# Fused switch for overhead busway, 200 A

**Who needs it, and why**
- Factories with overhead bus duct move machines often. Their electricians want a fused plug-in switch that hangs on the duct and feeds one machine.

**Goals**
- Three-phase, three-wire: 600 V, 200 A, 60 Hz. 200 kA at 480 V with Class R fuses; fuses without the Class R notch must not fit.
- Makes and breaks load at a speed the operator can't influence. Open contact gap at least 20 mm.
- Phases 25.4 mm apart through air, or an insulating barrier between them.
- Worked from the floor by hookstick (hook up to 20 mm across) with at most 200 N.
- Can't be opened or removed while ON, or switched on half plugged in. OFF takes a padlock with a 7 mm shackle.
- The duct carries the weight, and earth connects, before live bars are touched.

**Limits**
- 600 mm along the duct, 520 mm across it and 420 mm out from its rails, at any handle position.
- 30 kg with fuses.
- Indoor, dry, IP20.

**Must fit**
- Rails 167.5 mm over, with lips 3 mm thick (up to 10 mm at joints, which keep 70 mm from an outlet's middle). On some ducts the rails stand up to 9.6 mm higher over the bars, in 3.2 mm steps.
- Three bars 6.35 mm thick, 46 mm apart, edges 16 mm behind the lowest rails, up to 1.7 mm off centre.
- Earth tab 4.8 mm thick, 10 mm proud of the lowest rails. Two keyed outlet slots, 80 and 54 mm wide.
- Class R fuses, 244.5 mm long, blades 28.6 x 4.8 mm.
- Cables from 6 AWG to 250 kcmil with 216 mm of bending room; 2 in conduit.
- The fitters' 3/4 in hexagon socket.

**Business**
- 1,500 a year. Factory cost about $450 without fuses.
- Maker: a sheet-metal switchgear shop. It has no press for panel-sized dies, and assembles by hand.

## Design

**Which way the current runs**

The brief gives me three loads to carry: the unit's weight overhead, 200 A through every joint, and the blow of a switch that closes at its own speed. The layout comes first, because 600 mm along the duct is tight.

Each phase needs a line contact, a blade, a fuse and a lug in a row. With a 244.5 mm fuse that row takes about 403 mm. If I lay it along the duct and add 216 mm for bending the cable, I am at 619 mm before there is any mechanism. So the rows lie across the duct, side by side at 72 mm pitch, and the cables leave lengthwise. The box becomes 460 x 432 x 190 mm. The lugs are staggered, and the first stands 40 mm higher, so that each phase cable runs straight to the end wall with at least 217 mm of room.

**Hanging it and reaching the bars**

Fixed stabs would be the simplest. Each of the six copper fingers should press on its bar with about 105 N. With a 20 degree lead-in and a friction of 0.15, entry takes 6 x 105 x tan 28.5° = 340 N. The fitter would push that overhead while holding up 264 N of unit. I separate the two jobs.

Four hooks grip the rails first. At 3 N m an M6 bolt pulls 3 / (0.2 x 0.006) = 2.5 kN, against 66 N of weight per hook. The hangers have two staggered rows of bolt holes, which give the 3.2 mm steps. Steel shields 76 and 50 mm wide enter the keyed slots one way only, and sprung jaws take the earth tab as the unit is hung.

Then the fitter's socket turns a shaft with a 19.05 mm hexagon. Two cranks of 15 mm throw turn 190 degrees and push a moulded carriage with the fingers about 30 mm toward the duct. They stop 5 degrees past dead centre at both ends, so a force on the stabs can't wind them back. The finger crowns end 10 mm past the bars' edges. A sprung steel clip floats with each pair, to follow a bar that stands off centre.

**Throwing the blades faster than the hand**

Blades fixed to the handle would move at the hand's speed. A toggle spring acting straight on the blades' crossbar is better, but its dead centre falls at 30 of the 60 degrees. There the blades are only 3 mm clear of the contacts, and a slow hand could hold an arc.

So I put free play between three plates on one shaft. The handle's driver takes up 35 degrees, then turns a floating cam that compresses the spring. Only 15 degrees past dead centre does the cam's pin meet the lever that moves the blades.

The spring has 38 N/mm and gives 690 N on the stops and about 1,110 N at dead centre. Its torque on the cam peaks near 24 N m. Over the 222 mm to the handle's eye that is 108 N before friction. A disc spring keeps the handle from drooping and adds to this; I estimate 135 N in all.

The crossbar is 20 mm square glass-epoxy, because it runs through all three live poles. I estimate 60 N m of twist at the stops: 60,000 / (0.208 x 20³) = 36 MPa. The laminate's shear strength between its layers has still to be set against that.

**Copper, arcs and what stays live**

I size copper for 3.5 A/mm² at most. The tightest section that carries all 200 A is the hinge post's foot, 21 x 3 mm, at 3.2 A/mm². Contacts, posts and blades are silvered ETP copper. Fingers and fuse jaws must also spring, so they are CuCr1Zr.

Each pole breaks into its own chute with five steel plates, and vents through the chute's roof under a lined cover. The line side stays live in OFF, so a moulded hood closes in each pole's blades and contact, and a polycarbonate sheet covers the stab terminals. A pin in each load clip fits the Class R notch and blocks a blade without one.

**Interlocks**

- In ON, the driver's rim holds a keeper on the cover.
- In ON, the lever's tail hooks behind the duct's rail, and a flag on the crossbar stands through a slotted crank on the plug-in shaft.
- While the stabs are on their way, a sliding bar stops the cam after about 2 degrees, long before dead centre, so no closing can be stored.
- With the cover open, a pawl holds the driver at OFF.

**Making fifteen hundred**

The cost aim and the lack of a large press settle the steelwork. Box, cover and brackets are laser-cut and bent; the end walls go through the turret press, which also forms the handle wall's pads. Bends keep an inside radius of at least one thickness, and holes too near a bend are drilled after it.

Dies go where the count pays. One fuse jaw serves all six clips and the earth stab: 14 a unit, 21,000 a year. Arc plates run to 22,500. The handle gets a die because its ribs are embossed.

Bases, chutes and hoods are compression-moulded BMC with 1 degree of draft on their main walls. That gives barriers, nut pockets and screw bosses in one piece. The mechanism's steel posts and its operating pin are turned. One extension spring serves the cover catch, the pawl and the sliding bar. Fuses, crimp lugs, clinch nuts, spring pins and fasteners are bought.

**Order of assembly**

1. Brackets, shields, liners and the earth parts go into the box, then the load base.
2. The snap mechanism, built on its 6 mm frame, is bolted to the floor. The sliding bar and the switch base follow.
3. The stab carriage goes in as a unit, and the line leads are bolted to it.
4. The crossbar is pushed through all the blades from the end, cone first, and pinned.
5. Hoods and chutes, end walls, hangers, handle, fuses and cover finish it.

**Check against the brief**

- Size: met. 531 mm along the duct from handle to hanger, 456 mm across with the hexagon, and 365 mm from the rails with the handle ON. The price is a handle that stands 145 mm beyond the cover in ON.
- Mass: met, 26.9 kg with fuses.
- Open gap: met, 23 mm from blade edge to contact.
- Phase spacing: met by barriers where air alone is short. The second and third load lugs stand 20 mm apart, and a straight barrier would end just there, because the second cable has to pass. So the barrier turns the corner and runs 17 mm along the third lug, 25 mm high. The shortest way over it is 15 mm to the corner and 14 mm down to the lug's nut, 29 mm in all. The hinge posts' feet come within 19 mm of each other and the stab fingers' feet within 10 mm, with moulded walls between. The dielectric test must confirm them all.
- Hookstick: the 25 mm eye takes the hook. Force about 135 N by estimate, up to 189 N with the stronger spring asked for below, to be tested: too near the 200 N limit to count as met. If the test shows more, the handle must be longer.
- Switching speed: missed when the contacts run dry, because the hand can then draw the blades apart slowly. With greased contacts it is independent of the hand by layout; making and breaking load is to be tested.
- Interlocks: met by geometry, except on rails 9.6 mm higher. There, with the hooks loosened in ON, the unit can drop 11.6 mm before the duct catch holds it, and the fingers reach only 10 mm onto the bars. The catch needs a toe that is set in steps like the hangers. Earth and weight first: met, as the hung unit has the tab 19 mm in its jaws and the fingers still 8 mm off the bars. Forcing the interlocks is to be tested.
- Padlock: met, 8 mm holes in handle and bracket.
- Rails, slots, tab, fuses, conduit and socket: met, with a 168.3 mm notch, shields 4 mm narrower than their slots, 4.8 mm jaws, a 63 mm knockout and the 19.05 mm hexagon. Cable room: met, 217 mm. Cable sizes: met, 16 mm bores for 250 kcmil (14.6 mm) and screws that close to 2 mm for 6 AWG (4.7 mm).
- Bars 1.7 mm off centre: the fingers reach them; contact force and heating are to be tested.
- 600 V, 200 A, 200 kA and IP20: to be tested.
- Cost: not costed; parts, dies and hours must be added up against $450 before release. Laser-cut steel, shared jaws and springs, and a cover without gasket or stay serve it.

The weak spot is opening. When the cam meets the lever, the spring gives the crossbar about 17 x 31/83 = 6.4 N m before friction. I estimate 2.6 to 3.7 N m of drag with greased contacts, but 5 to 7 N m if they run dry. Grease is therefore part of the design, and an endurance test must prove it. But grease can dry out, and then the hand would draw the blades apart slowly, with an arc between them. So before release the main spring must push 1.4 times as hard, which gives 1.4 x 6.4 = 9.0 N m for at most 1.4 x 135 = 189 N at the hook, and must open dry contacts on test, with stops and crossbar fit for the harder blow. The crossbar is what has to be worked out: if its twist grows with the spring, to 1.4 x 60 = 84 N m, it bears 50 MPa, and a thicker bar needs larger blades, hinge posts and hoods. The model still has the weaker spring, with the stops and crossbar drawn for it. Also, the withdrawn fingers stand only about 8 mm short of the bars. To isolate the unit, it has to come off the duct.

design.py (build123d, millimetres) builds the pieces and their assembly, and ends with product, the parts list, where each made piece names the folder of its shop programs. Its other words: bodies: what moves as one, the first standing still; joins: how the copies of a body hold; joints: a tree, each at 0 in the pose drawn; stops: copies that meet at the end of a range; loops: pins that close a linkage; followers: pushed along until they touch; springs: their two ends; order: each copy with the way it comes from, and how far; show: about six seconds of the product at work; stands: false if it is held, hung or bolted down; mounted: what a wall, door or bench holds; along: threaded on before the wire is fixed; pushed: stays until it is moved on; part_of: the larger machine; seat: steadied by a rider; yearly: how many are made in a year; spec: the ratings, loads, sizes and flows of such a product; aside: pushed off its place meanwhile; tools: tool points with their payload; harnesses: wires and cables with their ends, holds and runs, cut to length. Part 1 of 3:

FILE: design.py
"""Fusible busway plug-in unit: 200 A, 600 V, three poles."""
from math import atan2, cos, degrees, dist, radians, sin

from build123d import *


def polar(radius, angle, centre=(0, 0)):
    return centre[0] + radius * cos(radians(angle)), centre[1] + radius * sin(radians(angle))


def heading(a, b):
    return degrees(atan2(b[1] - a[1], b[0] - a[0]))


# Stock and fits. x runs from the handle wall, y from the middle of the box, z from its back.
SHEET, WALL, STRIP, PLATE, HEAVY, COPPER, SPACER, PAPER = 1.5, 2, 3, 4, 6, 3, 2.5, 0.5
PLAY, DRAFT, PIN_DRAFT = 0.3, 1, 0.6
M5_HOLE, M6_HOLE, M8_HOLE, LUG_HOLE, M5_CLINCH, M6_CLINCH, PILOT, TAPPING_HOLE = 5.5, 6.6, 9, 8.4, 6.4, 8.7, 3.4, 4.4
LOCK_WASHER, M5_CONE, M8_CONE = 0.5, 1.2, 2  # spring washers, tightened flat
SIDES = (-1, 1)

# Box and cover
LENGTH, WIDTH, DEPTH = 460, 432, 190
HALF, TOP = WIDTH / 2, DEPTH - SHEET
FLANGE, LIP, LIP_HALF, WALL_INSET = 22, 12, 192, 0.5
RIM, COVER_FRONT, COVER_HALF = 15, -4, HALF + 3
WALL_SCREWS = [(s * y, z) for s in SIDES for y, z in ((202, 127), (202, 30), (174, 13))]
EMBOSS, PAD_R = 4, 5
PADS = [(49, 95, 122, 56), (-66, 62, 70, 12)]  # y, z, length, height
CATCH_SLOT, CATCH_SLOT_AT, SEAL_HOLE_AT = (8, 31), (6, 5.5), (6, 29)
LIP_GAP = (-9.5, 82)  # for catch and keeper
HINGE_Z, HINGE_Y, KNUCKLE, HINGE_PIN = 176, 160, 30, 5
COVER_BACK, COVER_SWING = LENGTH + 12.5, 260
HINGE_X, HINGE_GRIP, HINGE_CLIP = COVER_BACK + (HINGE_PIN + PLAY) / 2, 2 * KNUCKLE + 1, (4, 9, 0.7)  # DIN 6799: groove, outside, thickness
KNOCKOUT, KNOCKOUT_AT, KNOCKOUT_RISE = 63, (-150, 98), 1  # for 2 in conduit
CATCH_PIVOT, CATCH_ANCHOR, CATCH_X, CATCH_TAIL, CATCH_SWING = (-18, 152), (18, 138), WALL + 3.2, -4, 14.8
SHOULDER, TENON, TENON_HOLE, WALL_SHOULDER = 8, 6, 6.2, 6.5  # rivets
SPRING_ROOM, SPRING_END, SPRING_EYE = CATCH_ANCHOR[0] - SHOULDER / 2 - CATCH_PIVOT[0] - CATCH_TAIL, 0.2, 5  # the eye, from the edge
CATCH_SPRING_D, CATCH_SPRING_WIRE, CATCH_SPRING = 6, 0.8, SPRING_ROOM - 2 * SPRING_END
LOCK_Y, LOCK_Z, PADLOCK_X, PADLOCK = -141, 53, -24, 8

# Duct: rails 167.5 over lips 3 thick; bars 6.35 thick, their edges 16 behind the rails
DUCT_Y, RAILS, RAIL_Z = -20, 167.5, -30
HANGER_WIDTH, HANGER_TOP, SHELF, HANGER_OUT, HANGER_FOOT = 195, 42, 5, 31, -40
HANGER_BOLTS, HANGER_Z, HANGER_STEP = (60, 40), 30, 3.2
HOOK_X, HOOK_Y, HOOK_WIDTH, HOOK_BAR, HOOK_SLIDE, HOOK_TRAVEL = 17, 79, 15, 10, 11, 20
SHIELD_Y, SHIELD_WIDTHS, LONG_SHIELD, SHORT_SHIELD = 70, (76, 50), 72, 58  # unequal, so that they enter the outlet one way only
SHIELD_RIVET = (9, 15)  # from the edge and from the blade
SHIELD_RIVETS = [(e * (width / 2 - SHIELD_RIVET[0]), DUCT_Y + s * (SHIELD_Y + SHIELD_RIVET[1])) for s, width in zip(SIDES, SHIELD_WIDTHS) for e in SIDES]

# Handle and snap mechanism; angles are those of OFF, from +y toward +z
SHAFT = (45, 95)
KEY, KEY_FLATS, JOURNAL, COLLAR = 20, 15, 12, 26
HANDLE_X, HANDLE_DROOP, HANDLE_STEP, HANDLE_CRANK, HANDLE_BAR = -7.7, 13, 180, 28, 34
EYE_AT, EYE = (219, -35), 25
HANDLE_RIBS, RIB_R, RIB_RISE = [(44, 6, 6), (113, 90, 7)], 2.5, 3  # place along the handle, length, width
DRIVER_X, CAM_X, LEVER_X, FRAME_X, SHAFT_END = 11, 17.5, 21.8, 37, 42.5
SHAFT_TIP, DRIVER_SEAT, THREAD_DEPTH, DRILL_DEPTH = HANDLE_X - PLATE + 0.2, DRIVER_X + PLATE - 0.1, 17, 21
CLIP_X, PAWL_CLIP_X, CLIP_GROOVE, CLIP_WIDTH = LEVER_X + PLATE + 0.2, DRIVER_X + PLATE + PLAY, 9, 1.1
CAM_SWING, DRIVER_PLAY, LEVER_PLAY, BLADE_SWING = 70, 35, 50, 60  # the cam meets the lever 15 past dead centre
HANDLE_SWING, LEVER_SWING = CAM_SWING + DRIVER_PLAY, CAM_SWING - LEVER_PLAY
DEAD_CENTRE = CAM_SWING / 2
PIN, PIN_R, PIN_ANGLE = 12, 28, 20
STOP, STOP_R, STOP_ANGLE, STOP_PLAY = 16, 32, 238, 2
ANCHOR, ANCHOR_AT = 9, (SHAFT[0] - 145, SHAFT[1])
TOGGLE_R, TOGGLE_ANGLE = 45, 180 + CAM_SWING / 2
TOGGLE_AT = polar(TOGGLE_R, TOGGLE_ANGLE, SHAFT)
ROD_SPAN, ROD_ANGLE, ROD_WIDTH, ROD_COLLAR = dist(TOGGLE_AT, ANCHOR_AT), heading(TOGGLE_AT, ANCHOR_AT), 15.8, 18
MAIN_SPRING_D, MAIN_SPRING_WIRE, MAIN_SPRING = 25.5, 4.5, ROD_SPAN - ROD_COLLAR - STRIP - ANCHOR / 2
CROSSBAR, CROSSBAR_ENDS, BAR, BAR_R, BAR_NOSE = (128, 104), (17, LENGTH + 11), 20, 3, (16, 7)  # the nose: tip diameter, length
LEVER_R, LEVER_ANGLE, CRANK_R, CRANK_ANGLE, CRANK_X = 85, 65, 32, 105, LEVER_X + PLATE + STRIP + PLAY
HUB, HUB_LENGTH, HUB_COLLAR, HUB_STEP, HUB_SQUARE, BAR_BORE = 30, 10, 36, 3.5, BAR + 0.2, 27.5
LEVER_PIN, CRANK_PIN = polar(LEVER_R, LEVER_ANGLE, SHAFT), polar(CRANK_R, CRANK_ANGLE, CROSSBAR)
FRAME_BOLTS = [(FRAME_X + 24, y) for y in (-40, 15, 70)]
PAWL_PIVOT, PAWL_SWING, PAWL_EAR, PAWL_TAIL, NOTCH = (88, 160), 11, 14, -32, (42.5, 9)  # the notch's inner corner, from the shaft
PAWL_COLLAR = 20
PAWL_ANCHOR = (PAWL_PIVOT[0] + SPRING_EYE + SPRING_ROOM + PAWL_COLLAR / 2, PAWL_PIVOT[1] + PAWL_EAR)
# Turned posts: diameter, length, tenon, lead-in, the collar's diameter and its thickness
STOP_POST, ANCHOR_POST = (STOP, 28, HEAVY, 1.5, 22, 2), (ANCHOR, 22, HEAVY, 2, 14, 2)
OPERATING_PIN, PAWL_POST = (PIN, CAM_X - DRIVER_X + 1, 9, 1, 16, 2), (JOURNAL - 0.1, 16.5, WALL, 0.5, PAWL_COLLAR, DRIVER_X - WALL)

# Switch and fuses
POLE_PITCH = 72
POLES = [80 + k * POLE_PITCH for k in range(3)]
BARRIERS = [x + POLE_PITCH / 2 for x in POLES]
BASE_Z, BASE = 65, 10
DECK = BASE_Z + BASE
BRACKETS = [(54, 133, 0), (283, 133, 180), (26, -175, 0), (272, -175, 180)]  # x, y, turn
BRACKET_PITCH = 30
BASE_SCREWS = [(x, y + s * BRACKET_PITCH / 2) for x, y, _ in BRACKETS for s in SIDES]
BLADE_LENGTH, BLADE_WIDTH, BOSS, BLADE_BOLT = 57, 20, 38, 28
BLADE_SPRING_D, BLADE_SPRING_WIRE, BLADE_SPRING = 10, 1.4, 11
CONTACT_Y, CONTACT_Z, CONTACT_WIDTH, TERMINAL = CROSSBAR[0] + BLADE_LENGTH, BASE_Z - COPPER, 26, 19
LIMITER, POCKET = 16, 7.5  # terminal bolts clamp on a steel sleeve, never on the moulding
CONTACT_TOP, CONTACT_EDGE, LEAD_IN = CROSSBAR[1] + BLADE_WIDTH / 2 - CONTACT_Z, 0.5, 15
CHUTE_Y, CHUTE_DEPTH, CHUTE_HEIGHT, CHUTE_WALL = CROSSBAR[0] + 42, 38, 87, 4
CHUTE_SCREWS = [(-26, 9), (-26, 30)]
ARC_PLATES, ARC_DEPTH = [51 + 7 * k for k in range(5)], 30
HOOD, HOOD_HEIGHT, HOOD_WALL, HOOD_SCREW = (-15, 33, -65.8, 0), 96, 2.5, (-22, -6)
FUSE, FUSE_BODY, FUSE_D, FUSE_BLADE, CLIP_GAP = 244.5, 175, 46, (4.8, 28.6), 177.8  # UL 248-12 Class R, 200 A, 600 V
FUSE_NOTCH, FUSE_NOTCH_AT, REJECTION_PIN = (7.1, 18), FUSE / 2 - 17.5, (4, 50)  # the pin keeps a blade without the notch out of the jaws
FUSE_Y, FUSE_Z, REJECTION_Z = -24, 120, 123
JAW, JAW_WIDTH, JAW_KNEE, JAW_SCREW, STRAP_HALF, LEAF = 2, 26, 39, 16, 23, 0.8
LOAD_CLIP, LINE_CLIP = (FUSE_Y + s * (CLIP_GAP + JAW_WIDTH) / 2 for s in SIDES)
FORK, FORK_AT, STRAP_TAB = (17, 12.4), 19.7, 19  # from the clip: the fork outward, the screws inward
POST_FOOT, POST_SCREWS, STRAP_SCREWS = (9, 30), [(-JAW_SCREW, -STRAP_TAB), (20, 62)], [(s * JAW_SCREW, STRAP_TAB) for s in SIDES]
LUG_WIDTH, LUG_HEIGHT, LUG_TANG, LUG_BORE, LUG_BORE_Z, LUG_SCREW_X = 25, 44, 7, 16, 20, 24  # to 250 kcmil
LUG_PIN, LUG_PIN_X, LUG_PIN_DEPTH = 3, 29, 7  # keeps the lug from turning under its screw
LUG_SECTION = [(-10, 0), (36, 0), (36, LUG_HEIGHT), (12, LUG_HEIGHT), (12, LUG_TANG), (-10, LUG_TANG)]
LUG_OFFSETS = [(-13, -55, 40), (-13, -67, 0), (-19, -40, 0)]  # staggered: each cable has 216 or more, straight to the hinge wall
LUGS = [(x + dx, LOAD_CLIP + dy, DECK + rise) for x, (dx, dy, rise) in zip(POLES, LUG_OFFSETS)]
PEDESTAL = (54, 26)  # its hollow
EARTH_STAB, EARTH_LUG = (305, DUCT_Y - SHIELD_Y), (305, -135)  # the duct's earth tab, 4.8 thick, stands 10 proud of its rails
PALM, BARREL, CABLE_LUG, LEAD = 4.5, 16.5, 45, 13.3
LEAD_Z = BARREL / 2 + 0.1
CLEAT_Z, CLEAT, CLEAT_SCREW, CLEAT_X, CLEAT_Y = CONTACT_Z - COPPER - LEAD_Z - LEAD / 2, 6, 13, 220, 122
CLEATS = [*[(x + TERMINAL, CLEAT_Y, 0) for x in POLES], (POLES[0] + TERMINAL, 52, 0), (CLEAT_X, -42, 90), (CLEAT_X, 4, 90)]  # x, y, turn

# Stabs and plug assist
STAB_X, STAB_PITCH, STAB_GAP, STAB_CROWN, FINGER_WIDTH, FINGER_LENGTH = 385, 46, 6, 3, 25, 82
STABS = [DUCT_Y + k * STAB_PITCH for k in (-1, 0, 1)]
STUD, FINGER_SCREWS = (22, TERMINAL), [(s * 22, 1) for s in SIDES]  # the stud stands clear of the assist shaft
STAB_SPRING, STAB_SPRING_Z = 20, -47
STAB_DECK, NOSE, NOSE_LENGTH = 56, (38, 120), 52
GUARD, GUARD_Z, GUARD_SCREWS = (-36, 45, -71, 71), 25, [(39, -STAB_PITCH / 2), (-30, STAB_PITCH / 2)]
CARRIAGE_Y, CARRIAGE_HALF, CARRIAGE_PIN, CHEEK_HALF, TONGUE = DUCT_Y + 11.5, 94, 22, 102, 12
CARRIAGE_SCREWS = [(s * 8, 81) for s in SIDES]
CHEEK_BOLTS = [(s * 20, CHEEK_HALF + 16.5) for s in SIDES]
ASSIST_Z, ASSIST_D, ASSIST_HEX, SLEEVE, THROW, ASSIST_SWING = 126, 14, 19.05, 19, 15, 190
ASSIST_ENDS, ASSIST_PIN, ASSIST_PIN_Y, INDICATOR_Y = (CARRIAGE_Y - 110, 199), 5, 188, HALF + 1.5
INDICATOR_HALF, INDICATOR_R = 10, 35
ASSIST_STOPS = [Pos(-INDICATOR_HALF, INDICATOR_R) * Rot(Z=180), Rot(Z=-ASSIST_SWING) * Pos(INDICATOR_HALF, INDICATOR_R)]
STOP_RIVETS = [(9, 0), (25, 0)]
SLEEVE_LENGTH, SLEEVE_BORE, SOCKET, HEX_LENGTH = 39, 22, ASSIST_D + 0.5, 19
THROW_AT, CARRIAGE_AT = polar(THROW, ASSIST_SWING / 2, (STAB_X, ASSIST_Z)), (STAB_X, STAB_DECK + CARRIAGE_PIN)
LOCK_OFFSET, LOCK_R, POINTER_X = -14, 46, LENGTH + 0.5
EAR_X, EAR_Y, EAR_Z, LOCK_SPRING_Z = 44, 88, 100, 111  # the cheek's ear: its outer face, and its holes
LOCK_BAR, LOCK_BAR_Y, LOCK_NOSE, LOCK_GAP, LOCK_CAM_R, LOCK_STROKE = 12, CARRIAGE_Y + EAR_Y, (36, 54), 1.5, 27, 6
CRANK_FLAT, CAM_FLAT = 5.5, 6.2  # from the shaft's axis; the flats time what is welded on, and their ends space it
ASSIST_FLATS = [(ASSIST_ENDS[0], CARRIAGE_Y - CARRIAGE_HALF, CRANK_FLAT), (ASSIST_ENDS[1], LOCK_BAR_Y - PLATE / 2, CAM_FLAT),
                (ASSIST_ENDS[1], CARRIAGE_Y + CARRIAGE_HALF, CRANK_FLAT)]
DUCT_CATCH_X, DUCT_PIVOT, DUCT_SWING, PEG = STAB_X + EAR_X + PLAY / 2, (CARRIAGE_Y - EAR_Y, EAR_Z), 5, 10
CROSS_PIN, BESIDE = 4, 2.2
CROSS_PINS = [CRANK_X - BESIDE, POINTER_X + STRIP + BESIDE]

CUT, COMMON = Mode.SUBTRACT, Mode.INTERSECT
UP, DOWN = (Align.CENTER, Align.CENTER, Align.MIN), (Align.CENTER, Align.CENTER, Align.MAX)


# Sketch features

def section(points, thickness, radius=None):
    """Bent sheet along its middle line; the inside radius is one thickness unless given."""
    with BuildSketch() as shape:
        with BuildLine():
            FilletPolyline(*points, radius=(radius or thickness) + thickness / 2)
        trace(line_width=thickness)
    add(shape.sketch)


def patch(x0, x1, y0, y1, mode=Mode.ADD):
    with Locations(((x0 + x1) / 2, (y0 + y1) / 2)):
        Rectangle(abs(x1 - x0), abs(y1 - y0), mode=mode)


def outline(points, radius, mode=Mode.ADD):
    with BuildSketch() as shape:
        with BuildLine():
            FilletPolyline(*points, radius=radius, close=True)
        make_face()
    add(shape.sketch, mode=mode)


def discs(diameter, *centres, mode=Mode.ADD):
    with Locations(*centres or [(0, 0)]):
        Circle(diameter / 2, mode=mode)


def holes(diameter, *centres):
    discs(diameter, *centres, mode=CUT)


def arm(a, b, width, mode=Mode.ADD):
    with Locations(((a[0] + b[0]) / 2, (a[1] + b[1]) / 2)):
        SlotCenterToCenter(dist(a, b), width, rotation=heading(a, b), mode=mode)


def sector(radius, start, end, mode=Mode.ADD):
    with BuildSketch() as shape:
        with BuildLine():
            rim = CenterArc((0, 0), radius, start, end - start)
            Polyline(rim @ 1, (0, 0), rim @ 0)
        make_face()
        fillet(vertices().sort_by_distance((0, 0, 0))[1:], 3)
    add(shape.sketch, mode=mode)


def bow(radius, start, sweep, width, centre=(0, 0), mode=Mode.ADD):
    with BuildLine() as path:
        CenterArc(centre, radius, start, sweep)
    SlotArc(path.edges()[0], width, mode=mode)


def track(radius, start, sweep, pin, play=PLAY):
    """An arc slot whose ends stop a pin after the sweep."""
    short = degrees((play / 2 - 0.05) / radius)
    bow(radius, start + short, sweep - 2 * short, pin + play, mode=CUT)


def square(play=0.0, angle=0, mode=Mode.ADD):
    with BuildSketch() as shape:
        Circle((KEY + play) / 2)
        Rectangle(KEY_FLATS + play, KEY_FLATS + play, rotation=angle, mode=COMMON)
    add(shape.sketch, mode=mode)


def keyhole(angle=0):
    square(PLAY, angle, CUT)


def bar_hole(angle=0):
    RectangleRounded(BAR + PLAY, BAR + PLAY, BAR_R, rotation=angle, mode=CUT)


def emboss(face, x, y, length, width, radius, rise, thickness):
    """A raised pad with walls at 45 degrees, hollow from behind."""
    for depth, mode in ((0, Mode.ADD), (thickness, CUT)):
        with BuildPart() as pad:
            for spread in (rise, 0):
                with BuildSketch(face.offset(rise - spread - depth)), Locations((x, y)):
                    RectangleRounded(length + 2 * spread, width + 2 * spread, radius + spread)
            loft(ruled=True)
        add(pad.part, mode=mode)


# Box and cover

def make_box():
    m, bend = SHEET / 2, 2 * SHEET
    near, far = WALL + m, LENGTH - WALL - m
    with BuildPart() as box:
        with BuildSketch(Plane.YZ.offset(LENGTH / 2)):
            section([(m - HALF, TOP), (m - HALF, m), (HALF - m, m), (HALF - m, TOP)], SHEET)
        extrude(amount=LENGTH / 2 - WALL - bend, both=True)
        with BuildSketch(Plane.XZ):
            section([(near, FLANGE), (near, m), (far, m), (far, FLANGE)], SHEET)
        extrude(amount=HALF - bend - 2, both=True)
        with BuildSketch(Plane.XY.offset(bend + 2)):
            for s in SIDES:
                edge, side = s * (HALF - FLANGE), s * (HALF - m)
                section([(near, edge), (near, side), (far, side), (far, edge)], SHEET)
        extrude(amount=TOP - bend - 2)
        with BuildSketch(Plane.YZ):  # mitres and seats for the nuts in the end flanges
            for s in SIDES:
                with Locations((s * (HALF - 16), 16)):
                    Rectangle(34, 1, rotation=-s * 45)
            discs(M5_CLINCH, *WALL_SCREWS)
        extrude(amount=LENGTH, mode=CUT)
        with BuildSketch():  # stab window, duct interlock slots and fixings
            with Locations((STAB_X, DUCT_Y)):
                RectangleRounded(NOSE[0] + 1, NOSE[1] + 1, 3)
            arm((LEVER_X + PLATE / 2, 58), (LEVER_X + PLATE / 2, 130), 7)
            arm((DUCT_CATCH_X + PLATE / 2, -131), (DUCT_CATCH_X + PLATE / 2, -103), 7)
            discs(M6_HOLE, *FRAME_BOLTS, *[(STAB_X + x, CARRIAGE_Y + s * y) for s in SIDES for x, y in CHEEK_BOLTS])
            discs(5.2, *[(STAB_X + x, y) for x, y in SHIELD_RIVETS])
            discs(M8_HOLE, EARTH_LUG)
            discs(M5_HOLE, *[(EARTH_STAB[0], EARTH_STAB[1] + s * JAW_SCREW) for s in SIDES])
            discs(LUG_PIN + PLAY, (EARTH_LUG[0] + LUG_PIN_X, EARTH_LUG[1]))
        extrude(amount=SHEET, mode=CUT)
        with BuildSketch(Plane.XZ.offset(-HALF)):  # assist drive
            discs(SLEEVE + 1, (STAB_X, ASSIST_Z))
            with Locations((STAB_X, ASSIST_Z)), Locations(*ASSIST_STOPS):
                discs(5.2, *STOP_RIVETS)
        extrude(amount=SHEET, mode=CUT)
    return box.part


def end_wall(duct_y):
    """Its outer face is x = 0, and its lip points to +x."""
    m = WALL / 2
    with BuildPart() as wall:
        with BuildSketch(Plane.YZ):
            patch(WALL_INSET - HALF, HALF - WALL_INSET, WALL_INSET, TOP - 2 * WALL)
            holes(M5_HOLE + PLAY, *WALL_SCREWS)
            holes(M6_CLINCH, *[(duct_y + s * y, HANGER_Z) for s in SIDES for y in HANGER_BOLTS])
        extrude(amount=WALL)
        with BuildSketch(Plane.XZ):
            section([(m, TOP - LIP), (m, TOP - m), (LIP, TOP - m)], WALL)
        extrude(amount=LIP_HALF, both=True)
    return wall.part


def make_handle_wall():
    outside = Plane((0, 0, 0), (0, -1, 0), (-1, 0, 0))
    with BuildPart() as wall:
        add(end_wall(DUCT_Y))
        for y, z, length, height in PADS:
            emboss(outside, -y, z, length, height, PAD_R, EMBOSS, WALL)
        with BuildSketch(Plane.YZ):
            discs(KEY + PLAY, SHAFT)
            discs(TENON_HOLE, CATCH_PIVOT, CATCH_ANCHOR)
            discs(JOURNAL + 0.1, PAWL_PIVOT, PAWL_ANCHOR)  # the pawl's posts are plug-welded flush
            patch(*LIP_GAP, TOP - 2 * WALL, DEPTH)
        extrude(amount=LIP, both=True, mode=CUT)
    return wall.part


def make_hinge_wall():
    with BuildPart() as wall:
        add(end_wall(-DUCT_Y), rotation=(0, 0, 180))
        with BuildSketch(Plane.YZ):
            discs(HUB_COLLAR + 0.5, CROSSBAR)
        extrude(amount=-WALL, mode=CUT)
        for depth, mode in ((0, Mode.ADD), (WALL, CUT)):
            with BuildSketch(Plane.YZ.offset(-depth)):
                discs(KNOCKOUT, KNOCKOUT_AT)
            extrude(amount=KNOCKOUT_RISE, mode=mode)
    return wall.part


def knuckle():
    """Three quarters of a ring round the hinge pin."""
    bore = HINGE_PIN + PLAY
    with BuildSketch() as ring:
        discs(bore + 2 * SHEET)
        holes(bore)
        patch(0, -bore, 0, bore, CUT)
    with Locations((HINGE_X, HINGE_Z)):
        add(ring.sketch)


def make_cover():
    m, bend, low = SHEET / 2, 2 * SHEET, DEPTH - RIM
    with BuildPart() as cover:
        with BuildSketch(Plane.XZ):
            section([(COVER_FRONT + m, low), (COVER_FRONT + m, TOP + m), (COVER_BACK - m, TOP + m), (COVER_BACK - m, HINGE_Z + 6)], SHEET)
        extrude(amount=COVER_HALF - bend, both=True)
        with BuildSketch(Plane.YZ.offset(COVER_FRONT + bend)):
            section([(m - COVER_HALF, low), (m - COVER_HALF, TOP + m), (COVER_HALF - m, TOP + m), (COVER_HALF - m, low)], SHEET)
        extrude(amount=COVER_BACK - COVER_FRONT - 2 * bend)
        with BuildSketch(*[Plane.XZ.offset(s * (HINGE_Y - KNUCKLE - 0.6)) for s in SIDES]):
            knuckle()
            patch(COVER_BACK - SHEET, COVER_BACK, HINGE_Z, HINGE_Z + 6)
        extrude(amount=KNUCKLE / 2, both=True)
        with BuildSketch(Plane.XY.offset(TOP)), Locations(CATCH_SLOT_AT):
            RectangleRounded(*CATCH_SLOT, 0.8)
        extrude(amount=SHEET, mode=CUT)
        with BuildSketch(Plane.XY.offset(TOP)):
            discs(3, SEAL_HOLE_AT)
        extrude(amount=SHEET, mode=CUT)
    return cover.part


def make_hinge_leaf():
    """Holds the pin off the wall, so that the cover swings right back and never levers on its knuckles."""
    m, over = SHEET / 2, HINGE_Z + (HINGE_PIN + PLAY + SHEET) / 2
    with BuildPart() as leaf:
        with BuildSketch(Plane.XZ.shift_origin((-LENGTH, 0, -HINGE_Z))):
            knuckle()
            section([(LENGTH + m, HINGE_Z - 32), (LENGTH + m, over), (HINGE_X, over)], SHEET)
        extrude(amount=KNUCKLE / 2, both=True)
    return leaf.part


def make_keeper():
    """Hangs from the cover; the driver's finger passes over its toe unless the handle is at OFF, and its flange lifts the pawl."""
    toe, neck = SHAFT[1] + 38 - TOP, DRIVER_X + PLATE + 1.5
    with BuildPart() as keeper:
        with BuildSketch(Plane.YZ.offset(8)):
            section([(0, toe - 8), (0, -STRIP / 2), (34, -STRIP / 2)], STRIP)
        extrude(amount=16)
        with BuildSketch(Plane.XZ):
            outline([(4, toe), (neck, toe), (neck, toe + 14), (4, toe + 22)], 1)
        extrude(amount=STRIP, both=True, mode=CUT)
    return keeper.part


def make_catch():
    back, nose, tail = LIP_GAP[0] - CATCH_PIVOT[0], DEPTH + 0.8 - CATCH_PIVOT[1], CATCH_ANCHOR[1] - CATCH_PIVOT[1]
    eye = CATCH_TAIL - SPRING_EYE
    with BuildPart() as catch:
        with BuildSketch():
            outline([(eye - SPRING_EYE, tail - 5), (CATCH_TAIL, tail - 5), (CATCH_TAIL, -9), (5, -9), (28, 18), (28, 48), (17, 58), (12, 58),
                     (3, nose + 3), (3, nose), (back, nose), (back, 22), (-9, 4), (eye - SPRING_EYE, -9)], 0.8)
            holes(SHOULDER + PLAY)
            holes(PADLOCK, (16, 46))
            holes(3, (eye, tail))
        extrude(amount=STRIP)
    return catch.part


def make_lock_bracket():
    """Its upright leg takes a padlock with the handle's crank; its ear takes a tag or a sway brace."""
    m, ear = STRIP / 2, (-18, -17.5)
    with BuildPart() as bracket:
        with BuildSketch(Plane.XZ.offset(4.5)):
            section([(-m, 0), (-m, -16.5), (-18, -16.5)], STRIP)
        extrude(amount=26)
        with BuildSketch(Plane.XY.offset(-18)):
            discs(26, ear)
            patch(-18, 0, -40, 0, CUT)
        extrude(amount=STRIP)
        with BuildSketch(Plane.XY.offset(-12)):
            section([(-33, 0), (-m, 0), (-m, -44)], STRIP)
        extrude(amount=33)
        with BuildSketch(Plane.XY.offset(-18)):
            discs(12, ear)
        extrude(amount=STRIP, mode=CUT)
        with BuildSketch(Plane.XZ):
            discs(PADLOCK, (PADLOCK_X, 0))
        extrude(amount=m, both=True, mode=CUT)
    return bracket.part


def make_base_bracket():
    m = STRIP / 2
    with BuildPart() as bracket:
        with BuildSketch(Plane.XZ):
            section([(-9, BASE_Z - m), (14.5, BASE_Z - m), (14.5, SHEET + m), (37, SHEET + m)], STRIP)
        extrude(amount=25, both=True)
        with Locations((0, 0, BASE_Z)), GridLocations(0, BRACKET_PITCH, 1, 2):
            Hole(M6_CLINCH / 2)
    return bracket.part


def paper(length, width):
    with BuildPart() as liner:
        with BuildSketch():
            RectangleRounded(length, width, 4)
        extrude(amount=PAPER)
    return liner.part


def make_liner():
    return paper(240, 150)


def make_frame_liner():
    return paper(230, 60)


# Hangers

def hanger_outline():
    """With the notch that sits on the duct's rails, and two rows of bolt holes, which raise it step by step for higher rails."""
    patch(-HANGER_WIDTH / 2, HANGER_WIDTH / 2, HANGER_FOOT, HANGER_TOP)
    with Locations((0, RAIL_Z - 10)):
        RectangleRounded(RAILS + 0.8, 20, 0.6, mode=CUT)
    for k, y in enumerate(HANGER_BOLTS):
        holes(6.8, *[(s * y, HANGER_Z - (n + k) * HANGER_STEP) for s in SIDES for n in (0, 2)])


def make_hanger_plate():
    """The hanger's second foot, so that the hooks pull between two feet."""
    with BuildPart() as plate:
        with BuildSketch():
            hanger_outline()
            with Locations((0, RAIL_Z)):
                RectangleRounded(120, 70, 12, mode=CUT)
        extrude(amount=STRIP)
    return plate.part


def make_hanger():
    m = STRIP / 2
    with BuildPart() as hanger:
        with BuildSketch(Plane.XZ):
            section([(-STRIP - m, HANGER_TOP), (-STRIP - m, SHELF - m), (m - HANGER_OUT, SHELF - m), (m - HANGER_OUT, HANGER_FOOT)], STRIP)
        extrude(amount=HANGER_WIDTH / 2, both=True)
        with BuildSketch(Plane.YZ):
            hanger_outline()
        extrude(amount=-HANGER_OUT, mode=COMMON)
        with BuildSketch():  # the hooks slide outward to pass the rails
            for s in SIDES:
                arm((-HOOK_X, s * HOOK_Y), (-HOOK_X, s * (HOOK_Y + HOOK_SLIDE)), M6_HOLE)
        extrude(amount=SHELF, mode=CUT)
    return hanger.part


def make_hook():
    """Its bolt, tightened to 3 N m, pulls in line with the toe: 2.5 kN on the rail's lip of 3, or on a joint cap of up to 10."""
    web, toe = RAILS / 2 - HOOK_Y + 1.5, RAIL_Z - 1 - (SHELF - STRIP)
    with BuildPart() as hook:
        with BuildSketch(Plane.YZ):
            outline([(-7, 0), (-7, -HOOK_BAR), (web, -HOOK_BAR), (web, toe), (-4, toe), (-4, toe - 8), (web + HOOK_BAR, toe - 8), (web + HOOK_BAR, 0)], 1.5)
        extrude(amount=HOOK_WIDTH / 2, both=True)
        Hole(6 / 2, HOOK_BAR)
    return hook.part


def stab_shield(reach, width):
    m, w = STRIP / 2, width / 2
    with BuildPart() as shield:
        with BuildSketch(Plane.YZ):
            section([(28, -m), (m, -m), (m, -reach)], STRIP)
        extrude(amount=w, both=True)
        chamfer(edges().filter_by(Axis.Y).group_by(Axis.Z)[0], 10)
        with Locations(*[(s * (w - SHIELD_RIVET[0]), SHIELD_RIVET[1]) for s in SIDES]):
            Hole(5.2 / 2)
    return shield.part


def make_long_shield():
    return stab_shield(LONG_SHIELD, SHIELD_WIDTHS[0])


def make_short_shield():
    return stab_shield(SHORT_SHIELD, SHIELD_WIDTHS[1])


# Handle

def make_handle(ribs=HANDLE_RIBS):
    m, bar, knee = PLATE / 2, HANDLE_BAR / 2, HANDLE_STEP + 18
    with BuildPart() as handle:
        with BuildSketch(Plane.XZ):
            section([(-50, m), (HANDLE_STEP, m), (HANDLE_STEP, HANDLE_CRANK + m), (260, HANDLE_CRANK + m)], PLATE)
        extrude(amount=70, both=True)
        with BuildSketch():
            outline([(-38, -35), (54, -35), (86, -21), (128, -21), (150, -bar), (knee, -bar), (EYE_AT[0] - 12, EYE_AT[1] - 8),
                     (EYE_AT[0] + 19, EYE_AT[1] + 4), (knee + 10, bar), (150, bar), (128, 21), (86, 21), (54, 35), (-38, 35)], 14)
            discs(EYE + 15, EYE_AT)
            holes(EYE, EYE_AT)
            keyhole()
        extrude(amount=HANDLE_CRANK + PLATE, mode=COMMON)
        for x, length, width in ribs:
            emboss(Plane.XY.offset(PLATE), x, 0, length, width, RIB_R, RIB_RISE, PLATE)
        with BuildSketch(Plane.YZ.offset(HANDLE_STEP)):
            discs(PADLOCK, (0, HANDLE_X - PADLOCK_X))
        extrude(amount=m, both=True, mode=CUT)
    return handle.part


# Snap mechanism, springs and rivets

def clip_groove(z):
    """For DIN 6799."""
    with BuildSketch(Plane.XY.offset(z)) as ring:
        discs(KEY)
        holes(CLIP_GROOVE)
    extrude(ring.sketch, amount=CLIP_WIDTH + 0.05, mode=CUT)


def make_handle_shaft():
    """Along z, which is x in the box."""
    with BuildPart() as shaft:
        for diameter, start, end in ((KEY, HANDLE_X, 0), (COLLAR, WALL - EMBOSS, DRIVER_X), (JOURNAL - 0.1, 0, SHAFT_END)):
            with Locations((0, 0, start)):
                Cylinder(diameter / 2, end - start, align=UP)
        chamfer(edges().group_by(Axis.Z)[-1], 1)
        with BuildSketch(Plane.XY.offset(SHAFT_TIP)):
            square()
        extrude(amount=DRIVER_SEAT - SHAFT_TIP)
        clip_groove(CLIP_X)
        with Locations((0, 0, SHAFT_TIP)):
            Cylinder(8 / 2, THREAD_DEPTH, align=UP, mode=CUT)
            Cylinder(6.8 / 2, DRILL_DEPTH, align=UP, mode=CUT)
    return shaft.part


def make_driver():
    """Keyed to the shaft. It turns the cam after free play; its rim is the finger that locks the cover, and has the pawl's notch."""
    y, z = NOTCH
    with BuildPart() as driver:
        with BuildSketch():
            sector(50, 97, 440)
            discs(56)
            bow(34, 88, HANDLE_SWING + 6, 12, mode=CUT)
            Polygon(polar(39, 96), polar(44, 96), polar(39, 114), align=None, mode=CUT)  # draws a sagging cover shut
            Polygon((y, z), (y, z - 8), (y + 10, z - 18), (y + 10, z), align=None, mode=CUT)
            track(STOP_R, STOP_ANGLE, HANDLE_SWING, STOP, STOP_PLAY)
            track(PIN_R, PIN_ANGLE, DRIVER_PLAY, PIN)
            keyhole(HANDLE_DROOP)
        extrude(amount=PLATE)
    return driver.part


def make_pawl():
    """With the cover open its tooth holds the driver at OFF. For a test, a second hand must hold its tail down."""
    y, z = SHAFT[0] + NOTCH[0] - PAWL_PIVOT[0], SHAFT[1] + NOTCH[1] - PAWL_PIVOT[1] - 1.5
    with BuildPart() as pawl:
        with BuildSketch():
            with Locations(Rot(Z=PAWL_SWING)):
                outline([(-9, 0), (y + 8, z + 14), (y + 8, z), (y, z), (y, z - 5), (y + 8, z - 12), (y + 19, z - 12), (y + 19, z + 16), (9, 0)], 1)
            discs(24)
            arm((0, 0), (PAWL_TAIL, TOP - STRIP - 10 / 2 - PAWL_PIVOT[1]), 10)
            arm((0, 0), (0, PAWL_EAR + 3), 2 * SPRING_EYE)
            holes(JOURNAL + 0.2)
            holes(3, (0, PAWL_EAR))
        extrude(amount=PLATE)
    return pawl.part


def make_cam():
    """Floats on the shaft; the main spring throws it over dead centre. Its wing meets the lock bar while the stabs are on their way."""
    toggle = polar(TOGGLE_R, TOGGLE_ANGLE)
    with BuildPart() as cam:
        with BuildSketch():
            sector(64, -70, 27)
            patch(0, LOCK_BAR_Y + PLATE / 2 + LOCK_GAP - SHAFT[0], 0, -64, CUT)
            sector(47, TOGGLE_ANGLE, 410)
            discs(32)
            arm((0, 0), toggle, 18)
            track(STOP_R, STOP_ANGLE, CAM_SWING, STOP, STOP_PLAY)
            holes(JOURNAL)
            holes(PIN + 0.2, polar(PIN_R, PIN_ANGLE))
            holes(TENON_HOLE, toggle)
        extrude(amount=PLATE)
    return cam.part


def make_lever():
    """Drawn in ON. The cam strikes it; its arm works the blades, and its tail hooks behind the duct's rail."""
    rail, lip, pin = DUCT_Y + RAILS / 2 - SHAFT[0], RAIL_Z - 12 - SHAFT[1], polar(LEVER_R, LEVER_ANGLE - LEVER_SWING)
    with BuildPart() as lever:
        with BuildSketch():
            outline([(-9, 0), (-9, -78), (rail + 2, -100), (rail + 2, lip), (rail - 9, lip), (rail - 9, lip - 11), (rail + 18, lip - 11),
                     (rail + 18, -90), (8, -69), (12, 0)], 2)
            sector(35.5, -180, -60)
            sector(42, -75, 45)
            discs(32)
            arm((0, 0), pin, 22)
            track(PIN_R, PIN_ANGLE - CAM_SWING, LEVER_PLAY, PIN)
            track(STOP_R, STOP_ANGLE - LEVER_SWING, LEVER_SWING, STOP, STOP_PLAY)
            holes(JOURNAL)
            holes(TENON_HOLE, pin)
        extrude(amount=PLATE)
    return lever.part


def make_link():
    end = (dist(LEVER_PIN, CRANK_PIN), 0)
    with BuildPart() as link:
        with BuildSketch():
            arm((0, 0), end, 18)
            holes(SHOULDER + PLAY, (0, 0), end)
        extrude(amount=STRIP)
    return link.part


def make_crank():
    with BuildPart() as crank:
        with BuildSketch():
            discs(HUB_COLLAR + 5)
            arm((0, 0), (CRANK_R, 0), 20)
            holes(TENON_HOLE, (CRANK_R, 0))
            bar_hole(BLADE_SWING - CRANK_ANGLE)
        extrude(amount=PLATE)
    return crank.part


def make_spring_rod():
    """On the bench a slave pin in its slot cages the spring; the anchor post's cone pushes that out."""
    with BuildPart() as rod:
        with BuildSketch():
            arm((0, 0), (ROD_SPAN + 4, 0), ROD_WIDTH)
            patch(ROD_COLLAR - 6, ROD_COLLAR, -12.5, 12.5)
            holes(SHOULDER + PLAY)
            arm((ROD_SPAN - 14, 0), (ROD_SPAN + 1, 0), ANCHOR + PLAY, CUT)
        extrude(amount=STRIP)
    return rod.part


def make_spring_seat():
    with BuildPart() as seat:
        with BuildSketch():
            RectangleRounded(26, 22, 6)
            Rectangle(ROD_WIDTH + 0.4, STRIP + 0.4, mode=CUT)
        extrude(amount=STRIP)
    return seat.part


def make_frame():
    m = HEAVY / 2
    with BuildPart() as frame:
        with BuildSketch(Plane.XZ):
            section([(m, 130), (m, SHEET + m), (40, SHEET + m)], HEAVY, 10)
        extrude(amount=160, both=True)
        with BuildSketch(Plane.YZ):
            outline([(-55, -10), (95, -10), (95, 40), (150, 84), (150, 126), (110, 126), (-114, 109), (-114, 81), (-82, 81), (-55, 40)], 6)
            outline([(-30, 31), (52, 31), (52, 47), (4, 47), (4, 82), (-56, 82), (-30, 43)], 6, CUT)
            holes(JOURNAL + 0.2, SHAFT)
            holes(HUB + PLAY, CROSSBAR)
            holes(STOP + 0.2, polar(STOP_R, STOP_ANGLE, SHAFT))
            holes(ANCHOR + 0.2, ANCHOR_AT)
            patch(LOCK_BAR_Y - PLATE / 2 - PLAY, LOCK_BAR_Y + PLATE / 2 + PLAY, LOCK_NOSE[0] - PLAY, LOCK_NOSE[1] + PLAY, CUT)
        extrude(amount=40, mode=COMMON)
        with Locations(*[(x - FRAME_X, y) for x, y in FRAME_BOLTS]):
            Hole(6 / 2)
    return frame.part


def tube(outside, bore, length):
    with BuildPart() as piece:
        with BuildSketch():
            discs(outside)
            if bore:
                holes(bore)
        extrude(amount=length)
    return piece.part


def collared(diameter, length, tenon, lead_in, collar, seat):
    """Its collar stands on z = 0 and sets it square for welding; the tenon points down."""
    with BuildPart() as piece:
        Cylinder(diameter / 2, length, align=UP)
        chamfer(edges().group_by(Axis.Z)[-1], lead_in)
        Cylinder(collar / 2, seat, align=UP)
        Cylinder(diameter / 2, tenon, align=DOWN)
    return piece.part


def make_operating_pin():
    return collared(*OPERATING_PIN)


def make_stop_post():
    return collared(*STOP_POST)


def make_anchor_post():
    return collared(*ANCHOR_POST)


def make_pawl_post():
    with BuildPart() as piece:
        add(collared(*PAWL_POST))
        clip_groove(PAWL_CLIP_X - WALL)
    return piece.part


def make_main_spring():
    return tube(MAIN_SPRING_D, MAIN_SPRING_D - 2 * MAIN_SPRING_WIRE, MAIN_SPRING)


def make_catch_spring():  # without its end loops
    return tube(CATCH_SPRING_D, CATCH_SPRING_D - 2 * CATCH_SPRING_WIRE, CATCH_SPRING)


def make_blade_spring():
    return tube(BLADE_SPRING_D, BLADE_SPRING_D - 2 * BLADE_SPRING_WIRE, BLADE_SPRING)


def shoulder_rivet(shoulder, grip, staked):
    """The shoulder stands on z = 0, and the tenon points down."""
    with BuildPart() as rivet:
        Cylinder(SHOULDER / 2, shoulder, align=UP)
        with Locations((0, 0, shoulder)):
            Cylinder(7, 2, align=UP)
        Cylinder(TENON / 2, grip if staked else grip + 4.5, align=DOWN)
        if staked:
            with Locations((0, 0, -grip)):
                Cylinder(4.5, 2, align=DOWN)
    return rivet.part


def make_link_rivet(staked=True):
    return shoulder_rivet(STRIP + PLAY, PLATE, staked)


def make_wall_rivet(staked=True):
    return shoulder_rivet(WALL_SHOULDER, WALL, staked)


# Switch and fuse holders

def make_crossbar():
    """Its cone finds the holes of the blades, and pushes out the dummy bar on which the switch is built and tried."""
    (start, end), (tip, nose) = CROSSBAR_ENDS, BAR_NOSE
    with BuildPart() as bar:
        with BuildSketch(Plane.XY.offset(start)):
            RectangleRounded(BAR, BAR, BAR_R)
        extrude(amount=end - start)
        with BuildSketch(Plane.XZ):
            Polygon((tip / 2, start), (BAR, start), (BAR, start + nose), (BAR_BORE / 2, start + nose), align=None)
        revolve(axis=Axis.Z, mode=CUT)
        with BuildSketch(Plane.XZ):
            discs(CROSS_PIN, *[(0, x) for x in CROSS_PINS])
        extrude(amount=BAR, both=True, mode=CUT)
    return bar.part


def make_crossbar_hub():
    """Welded to crank and flag on a square mandrel. The small diameter runs in the frame, the large one in the hinge wall."""
    with BuildPart() as hub:
        Cylinder(HUB / 2, HUB_LENGTH, align=UP)
        chamfer(edges().group_by(Axis.Z)[-1], 0.5)
        Cylinder(HUB_COLLAR / 2, HUB_STEP, align=UP)
        with BuildSketch():
            RectangleRounded(HUB_SQUARE, HUB_SQUARE, BAR_R)
        extrude(amount=HUB_LENGTH, mode=CUT)
    return hub.part


def make_flag():
    """Keyed to the crossbar outside the box."""
    with BuildPart() as flag:
        with BuildSketch():
            outline([(0, -15), (36, -8), (46, 0), (36, 8), (0, 15)], 4)
            discs(HUB_COLLAR + 7)
            bar_hole(30)
            holes(4, polar(15, 30), polar(15, 210))  # for plug welds
        extrude(amount=STRIP)
    return flag.part


def make_lock_flag():
    """Drawn in ON, where it stands through the cheek and the lock crank like a bolt."""
    with BuildPart() as flag:
        with BuildSketch():
            sector(LOCK_R, 144, 204)
            discs(BOSS)
            bar_hole()
        extrude(amount=PLATE)
    return flag.part


def ribs(height, rise, y0, y1, places=BARRIERS[:2]):
    """Phase barriers on a base."""
    with BuildPart() as walls:
        with BuildSketch(Plane.XY.offset(height)):
            for x in places:
                arm((x, y0), (x, y1), 5)
        extrude(amount=rise, taper=DRAFT)
    add(walls.part)


def base_plate(corners, clip, side, screws):
    """With the seats of three fuse clips, and blind bosses for tapping screws."""
    deck, nuts = Plane.XY.offset(BASE), [(x + s * JAW_SCREW, clip) for x in POLES for s in SIDES]
    with BuildPart() as base:
        with BuildSketch():
            outline(corners, 4)
        extrude(amount=BASE, taper=DRAFT)
        ribs(BASE, COPPER + JAW, clip - 12, clip + 8, [x + s * (STRAP_HALF + 2.7) for x in POLES for s in SIDES])  # keep the jaws square
        with BuildSketch(deck), Locations(*[(x, clip + side * FORK_AT) for x in POLES]):  # forks seat the fuses, and hold them in a fault
            RectangleRounded(*FORK, 2)
        extrude(amount=FUSE_Z - DECK, taper=DRAFT)
        with BuildSketch(deck.offset(FUSE_Z - DECK)), Locations(*[(x, FUSE_Y) for x in POLES]):
            Rectangle(FUSE_BLADE[0] + 1, FUSE + 3)
        extrude(amount=-FUSE_BLADE[1] / 2, taper=DRAFT, mode=CUT)
        with BuildSketch(deck), Locations(*nuts):  # the jaws clamp metal on metal, and their nuts are held from turning
            RegularPolygon(8.4 / 2, 6, major_radius=False)
        extrude(amount=-POCKET, taper=DRAFT, mode=CUT)
        with BuildSketch(deck):
            discs(11, *nuts)
        extrude(amount=-1.2, taper=DRAFT, mode=CUT)
        with BuildSketch():
            discs(10, *screws)
        extrude(amount=-4, taper=DRAFT)
        with BuildSketch(deck):
            discs(PILOT, *screws)
            discs(M6_HOLE, *BASE_SCREWS)
        extrude(amount=-BASE - 1, taper=PIN_DRAFT, mode=CUT)
    return base.part


def make_switch_base():
    terminals, cleats = [(x + TERMINAL, CONTACT_Y) for x in POLES], [Pos(x, y) * Rot(Z=turn) for x, y, turn in CLEATS]
    screws = [(x + dx, y + dy) for x in POLES for y, places in ((LINE_CLIP, POST_SCREWS), (CHUTE_Y, [*CHUTE_SCREWS, HOOD_SCREW])) for dx, dy in places]
    with BuildPart() as base:
        add(base_plate([(45, 44), (CLEAT_X - 20, 44), (CLEAT_X - 8, -64), (CLEAT_X + 8, -64), (CLEAT_X + 20, 44), (264, 44), (264, 106), (291, 106),
                        (291, 160), (264, 160), (264, 212), (45, 212)], LINE_CLIP, 1, screws))
        ribs(BASE, 15, 100, 207, BARRIERS)
        ribs(BASE, 50, 48, 108)
        ribs(BASE, 15, CROSSBAR[0] - 11.8, CROSSBAR[0] + 11.8, [x + HOOD[0] + 1 for x in POLES])  # close the line shields under the crossbar
        ribs(0, -13, CLEAT_Y + 11, 207)
        ribs(0, -55, 163, 207, (POLES[0] - 16, BARRIERS[2]))  # finger guards beside the line terminals
        ribs(0, -13, -28, 70, [CLEAT_X])
        with BuildSketch(), Locations(*cleats):
            SlotCenterToCenter(2 * CLEAT_SCREW, 11)
        extrude(amount=CLEAT_Z - BASE_Z, taper=DRAFT)
        with BuildSketch(Plane.XY.offset(CLEAT_Z - BASE_Z)), Locations(*cleats):
            Rectangle(LEAD + 0.1, 14)
            discs(PILOT, *[(s * CLEAT_SCREW, 0) for s in SIDES])
        extrude(amount=LEAD - PLAY, taper=PIN_DRAFT, mode=CUT)
        with BuildSketch():
            discs(28, *terminals)
        extrude(amount=CONTACT_Z - BASE_Z, taper=DRAFT)
        with BuildSketch(Plane.XY.offset(BASE)):
            discs(25, *terminals)
        extrude(amount=-POCKET, taper=DRAFT, mode=CUT)
        with BuildSketch(Plane.XY.offset(BASE)):
            discs(LIMITER + 0.4, *terminals)
            with Locations(*[(x, CONTACT_Y) for x in POLES]):
                Rectangle(COPPER + 0.4, CONTACT_WIDTH + 0.6)
        extrude(amount=CONTACT_Z - DECK, taper=PIN_DRAFT, mode=CUT)
    return base.part


def make_load_base():
    (_, y, top), screws = LUGS[0], [(x + dx, LOAD_CLIP + dy) for x in POLES for dx, dy in STRAP_SCREWS]
    with BuildPart() as base:
        add(base_plate([(18, -208), (281, -208), (281, -150), (256, -150), (256, -92), (48, -92), (48, -150), (18, -150)], LOAD_CLIP, -1, screws))
        ribs(BASE, 48, -178, -96)
        ribs(BASE, 13, -204, -172)
        ribs(0, -13, -204, -96)
        with BuildSketch(Plane.XY.offset(BASE)):  # turns the second barrier round the third lug's corner, beside the second cable
            beside = LUGS[2][1] - LUG_WIDTH / 2 - 2
            arm((BARRIERS[1], beside), (LUGS[2][0], beside), 3)
        extrude(amount=25, taper=DRAFT)
        with BuildSketch(Plane.XY.offset(BASE)), Locations((POLES[0], y)):  # lifts the first cable over the other lugs
            RectangleRounded(PEDESTAL[0] + 8, PEDESTAL[1] + 6.4, 5)
        extrude(amount=top - DECK, taper=DRAFT)
        fillet(edges(Select.LAST).group_by(Axis.Z)[-1], 2.5)
        with BuildSketch(), Locations((POLES[0], y)):
            RectangleRounded(*PEDESTAL, 3)
        extrude(amount=top - DECK, taper=DRAFT, mode=CUT)
        for x, y, z in LUGS:
            with BuildSketch(Plane.XY.offset(z - BASE_Z)):
                discs(LIMITER + 0.4, (x, y))
            extrude(amount=-BASE, taper=PIN_DRAFT, mode=CUT)
        with BuildSketch(Plane.XY.offset(BASE)):
            discs(REJECTION_PIN[0] + 1, *[(x, FUSE_Y - FUSE_NOTCH_AT) for x in POLES])
        extrude(amount=REJECTION_Z - REJECTION_PIN[1] - DECK, taper=DRAFT, mode=CUT)
    return base.part


def make_lead_cleat():
    """Squeezes a line lead into its slot under the switch base, against the forces of a short circuit."""
    with BuildPart() as cleat:
        with BuildSketch():
            SlotCenterToCenter(2 * CLEAT_SCREW, 12)
        extrude(amount=CLEAT, taper=DRAFT)
        with BuildSketch(Plane.XY.offset(CLEAT)):
            discs(TAPPING_HOLE + 0.2, *[(s * CLEAT_SCREW, 0) for s in SIDES])
        extrude(amount=-CLEAT, taper=PIN_DRAFT, mode=CUT)
    return cleat.part


def make_fixed_contact(edge=CONTACT_EDGE):
    """Its tongue lies in the xy plane, along x, with a lead-in for the blades."""
    m, run = COPPER / 2, (COPPER - CONTACT_EDGE) / 2 * cos(radians(LEAD_IN)) / sin(radians(LEAD_IN))
    with BuildPart() as contact:
        with BuildSketch(Plane.XZ):
            section([(CONTACT_TOP - run, 0), (-m, 0), (-m, TERMINAL + 12)], COPPER)
            Polygon((CONTACT_TOP - run, -m), (CONTACT_TOP, -edge / 2), (CONTACT_TOP, edge / 2), (CONTACT_TOP - run, m), align=None)
        extrude(amount=CONTACT_WIDTH / 2, both=True)
        with BuildSketch(Plane.YZ):
            discs(LUG_HOLE, (0, TERMINAL))
        extrude(amount=-COPPER, mode=CUT)
    return contact.part


def make_hinge_post():
    """Carries the blades; its foot runs on under the fuse clip. Two screws in close holes, far apart, aim it at the contact."""
    m, pivot, (left, right), far = COPPER / 2, (CROSSBAR[0] - LINE_CLIP, CROSSBAR[1] - DECK), POST_FOOT, JAW_WIDTH / 2
    with BuildPart() as post:
        with BuildSketch(Plane.XZ.offset(-pivot[0])):
            section([(0, pivot[1] + BOSS / 2), (0, m), (right, m)], COPPER)
        extrude(amount=BOSS / 2, both=True)
        fillet(edges().filter_by(Axis.X).group_by(Axis.Z)[-1], BOSS / 2 - 1)
        with BuildSketch():
            Polygon((-STRAP_HALF, -STRAP_TAB - 6), (-9, -STRAP_TAB - 6), (0, -far), (STRAP_HALF, -far), (STRAP_HALF, far - 2), (right, far - 2),
                    (right, pivot[0]), (left, pivot[0]), (left, far + 2), (left - 2, far), (-STRAP_HALF, far), align=None)
        extrude(amount=COPPER)
        with BuildSketch():
            discs(M5_HOLE, *[(s * JAW_SCREW, 0) for s in SIDES])
            discs(TAPPING_HOLE, *POST_SCREWS)
        extrude(amount=COPPER, mode=CUT)
        with BuildSketch(Plane.YZ):
            discs(BAR_BORE, pivot)
        extrude(amount=m, both=True, mode=CUT)
    return post.part


def make_blade():
    with BuildPart() as blade:
        with BuildSketch():
            discs(BOSS)
            arm((0, 0), (BLADE_LENGTH, 0), BLADE_WIDTH)
            holes(M5_HOLE, (BLADE_BOLT, 0))
            bar_hole()
        extrude(amount=COPPER)
    return blade.part


def make_blade_spacer():
    """Thinner than the contact."""
    return tube(13, M5_HOLE, SPACER)


def chute_chamber():
    """Open toward the blades, with a groove for each plate and a flue behind them."""
    with BuildPart() as chamber:
        with BuildSketch(Plane.XZ):
            patch(-11, 11, -2, CHUTE_HEIGHT)
        extrude(amount=-CHUTE_DEPTH, taper=DRAFT)
        with BuildSketch(Plane.XZ), Locations(*[(0, z) for z in ARC_PLATES]):
            Rectangle(29, SHEET + 1.15)
        extrude(amount=-ARC_DEPTH, taper=DRAFT)
    return chamber.part


def make_arc_chute():
    """Each pole vents on its own through its roof, into the free room under the lined cover."""
    with BuildPart() as chute:
        for half, height in ((19, CHUTE_HEIGHT + 3), (33, CHUTE_WALL)):
            with BuildSketch():
                patch(-half, half, 0, CHUTE_DEPTH + CHUTE_WALL)
            extrude(amount=height, taper=DRAFT)
        add(chute_chamber(), mode=CUT)
        with BuildSketch(Plane.XY.offset(CHUTE_HEIGHT + 3)), GridLocations(7, 0, 3, 1):
            arm((0, 8), (0, CHUTE_DEPTH - 3), 4)
        extrude(amount=-5, taper=DRAFT, mode=CUT)
        with BuildSketch(Plane.XY.offset(CHUTE_WALL)):
            discs(TAPPING_HOLE + 0.2, *CHUTE_SCREWS)
        extrude(amount=-CHUTE_WALL, taper=PIN_DRAFT, mode=CUT)
    return chute.part


def make_arc_plate():
    with BuildPart() as plate:
        with BuildSketch():
            outline([(-13.8, -0.85), (-8, -0.85), (-6.5, 23), (0, 26.5), (6.5, 23), (8, -0.85), (13.8, -0.85), (13.8, ARC_DEPTH), (-13.8, ARC_DEPTH)], 1)
        extrude(amount=SHEET)
    return plate.part


def doorway(middle, width, height, radius=1):
    """An opening in a moulded wall, from its foot up."""
    foot, top = width / 2, width / 2 - height * sin(radians(DRAFT))
    outline([(middle - foot, -radius - 1), (middle + foot, -radius - 1), (middle + top, height), (middle - top, height)], radius)


def hood(inset=0):
    x0, x1, y0, y1 = HOOD
    with BuildPart() as block:
        with BuildSketch():
            patch(x0 + inset, x1 - inset, y0 + inset, y1 - inset)
        extrude(amount=HOOD_HEIGHT - inset, taper=DRAFT)
        chamfer(edges().group_by(Axis.Z)[-1].sort_by(Axis.Y)[0], 38 - inset / 2)
    return block.part

def make_line_shield():
    """A hood over one pole's blades. It shuts the front of the arc chute, so that the live contact is walled in on every side."""
    (x0, x1, y0, y1), (left, right) = HOOD, POST_FOOT
    with BuildPart() as shield:
        add(hood())
        add(hood(HOOD_WALL), mode=CUT)
        with BuildSketch():
            patch(HOOD_SCREW[0] - 6, x0 + 1, HOOD_SCREW[1] - 7, y1 - 0.5)
        extrude(amount=CHUTE_WALL, taper=DRAFT)
        with BuildSketch(Plane.XY.offset(CHUTE_WALL)):
            discs(TAPPING_HOLE + 0.2, HOOD_SCREW)
        extrude(amount=-CHUTE_WALL, taper=PIN_DRAFT, mode=CUT)
        with BuildSketch(Plane.YZ):
            doorway(CROSSBAR[0] - CHUTE_Y, BAR_BORE + 2, CROSSBAR[1] + BAR_BORE / 2 + 0.5 - DECK, 12)
        extrude(amount=x1, both=True, mode=CUT)
        with BuildSketch(Plane.XZ):  # the blades pass here, and the rim keeps the arc plates in
            doorway(0, 20, CHUTE_HEIGHT + 2)
        extrude(amount=2 * HOOD_WALL, mode=CUT)
        with BuildSketch(Plane.XZ.offset(-y0)):
            doorway((left + right) / 2, right - left + 0.6, COPPER + 0.5, 0.5)
        extrude(amount=-2 * HOOD_WALL, mode=CUT)
    return shield.part


def make_fuse_jaw():
    leg = (FUSE_BLADE[0] + JAW) / 2
    with BuildPart() as jaw:
        with BuildSketch(Plane.XZ):
            section([(STRAP_HALF, JAW / 2), (leg, JAW / 2), (leg, JAW_KNEE), polar(10, 90 - LEAD_IN, (leg, JAW_KNEE))], JAW)
        extrude(amount=JAW_WIDTH / 2, both=True)
        with Locations((JAW_SCREW, 0)):
            Hole(M5_HOLE / 2)
    return jaw.part


def make_jaw_spring():
    with BuildPart() as leaf:
        with BuildSketch(Plane.XZ):
            section([(STRAP_HALF, LEAF / 2), (7, LEAF / 2), (FUSE_BLADE[0] / 2 + JAW + LEAF / 2, 26)], LEAF, 4 * LEAF)
        extrude(amount=11, both=True)
        with Locations((JAW_SCREW, 0)):
            Hole(M5_HOLE / 2)
    return leaf.part
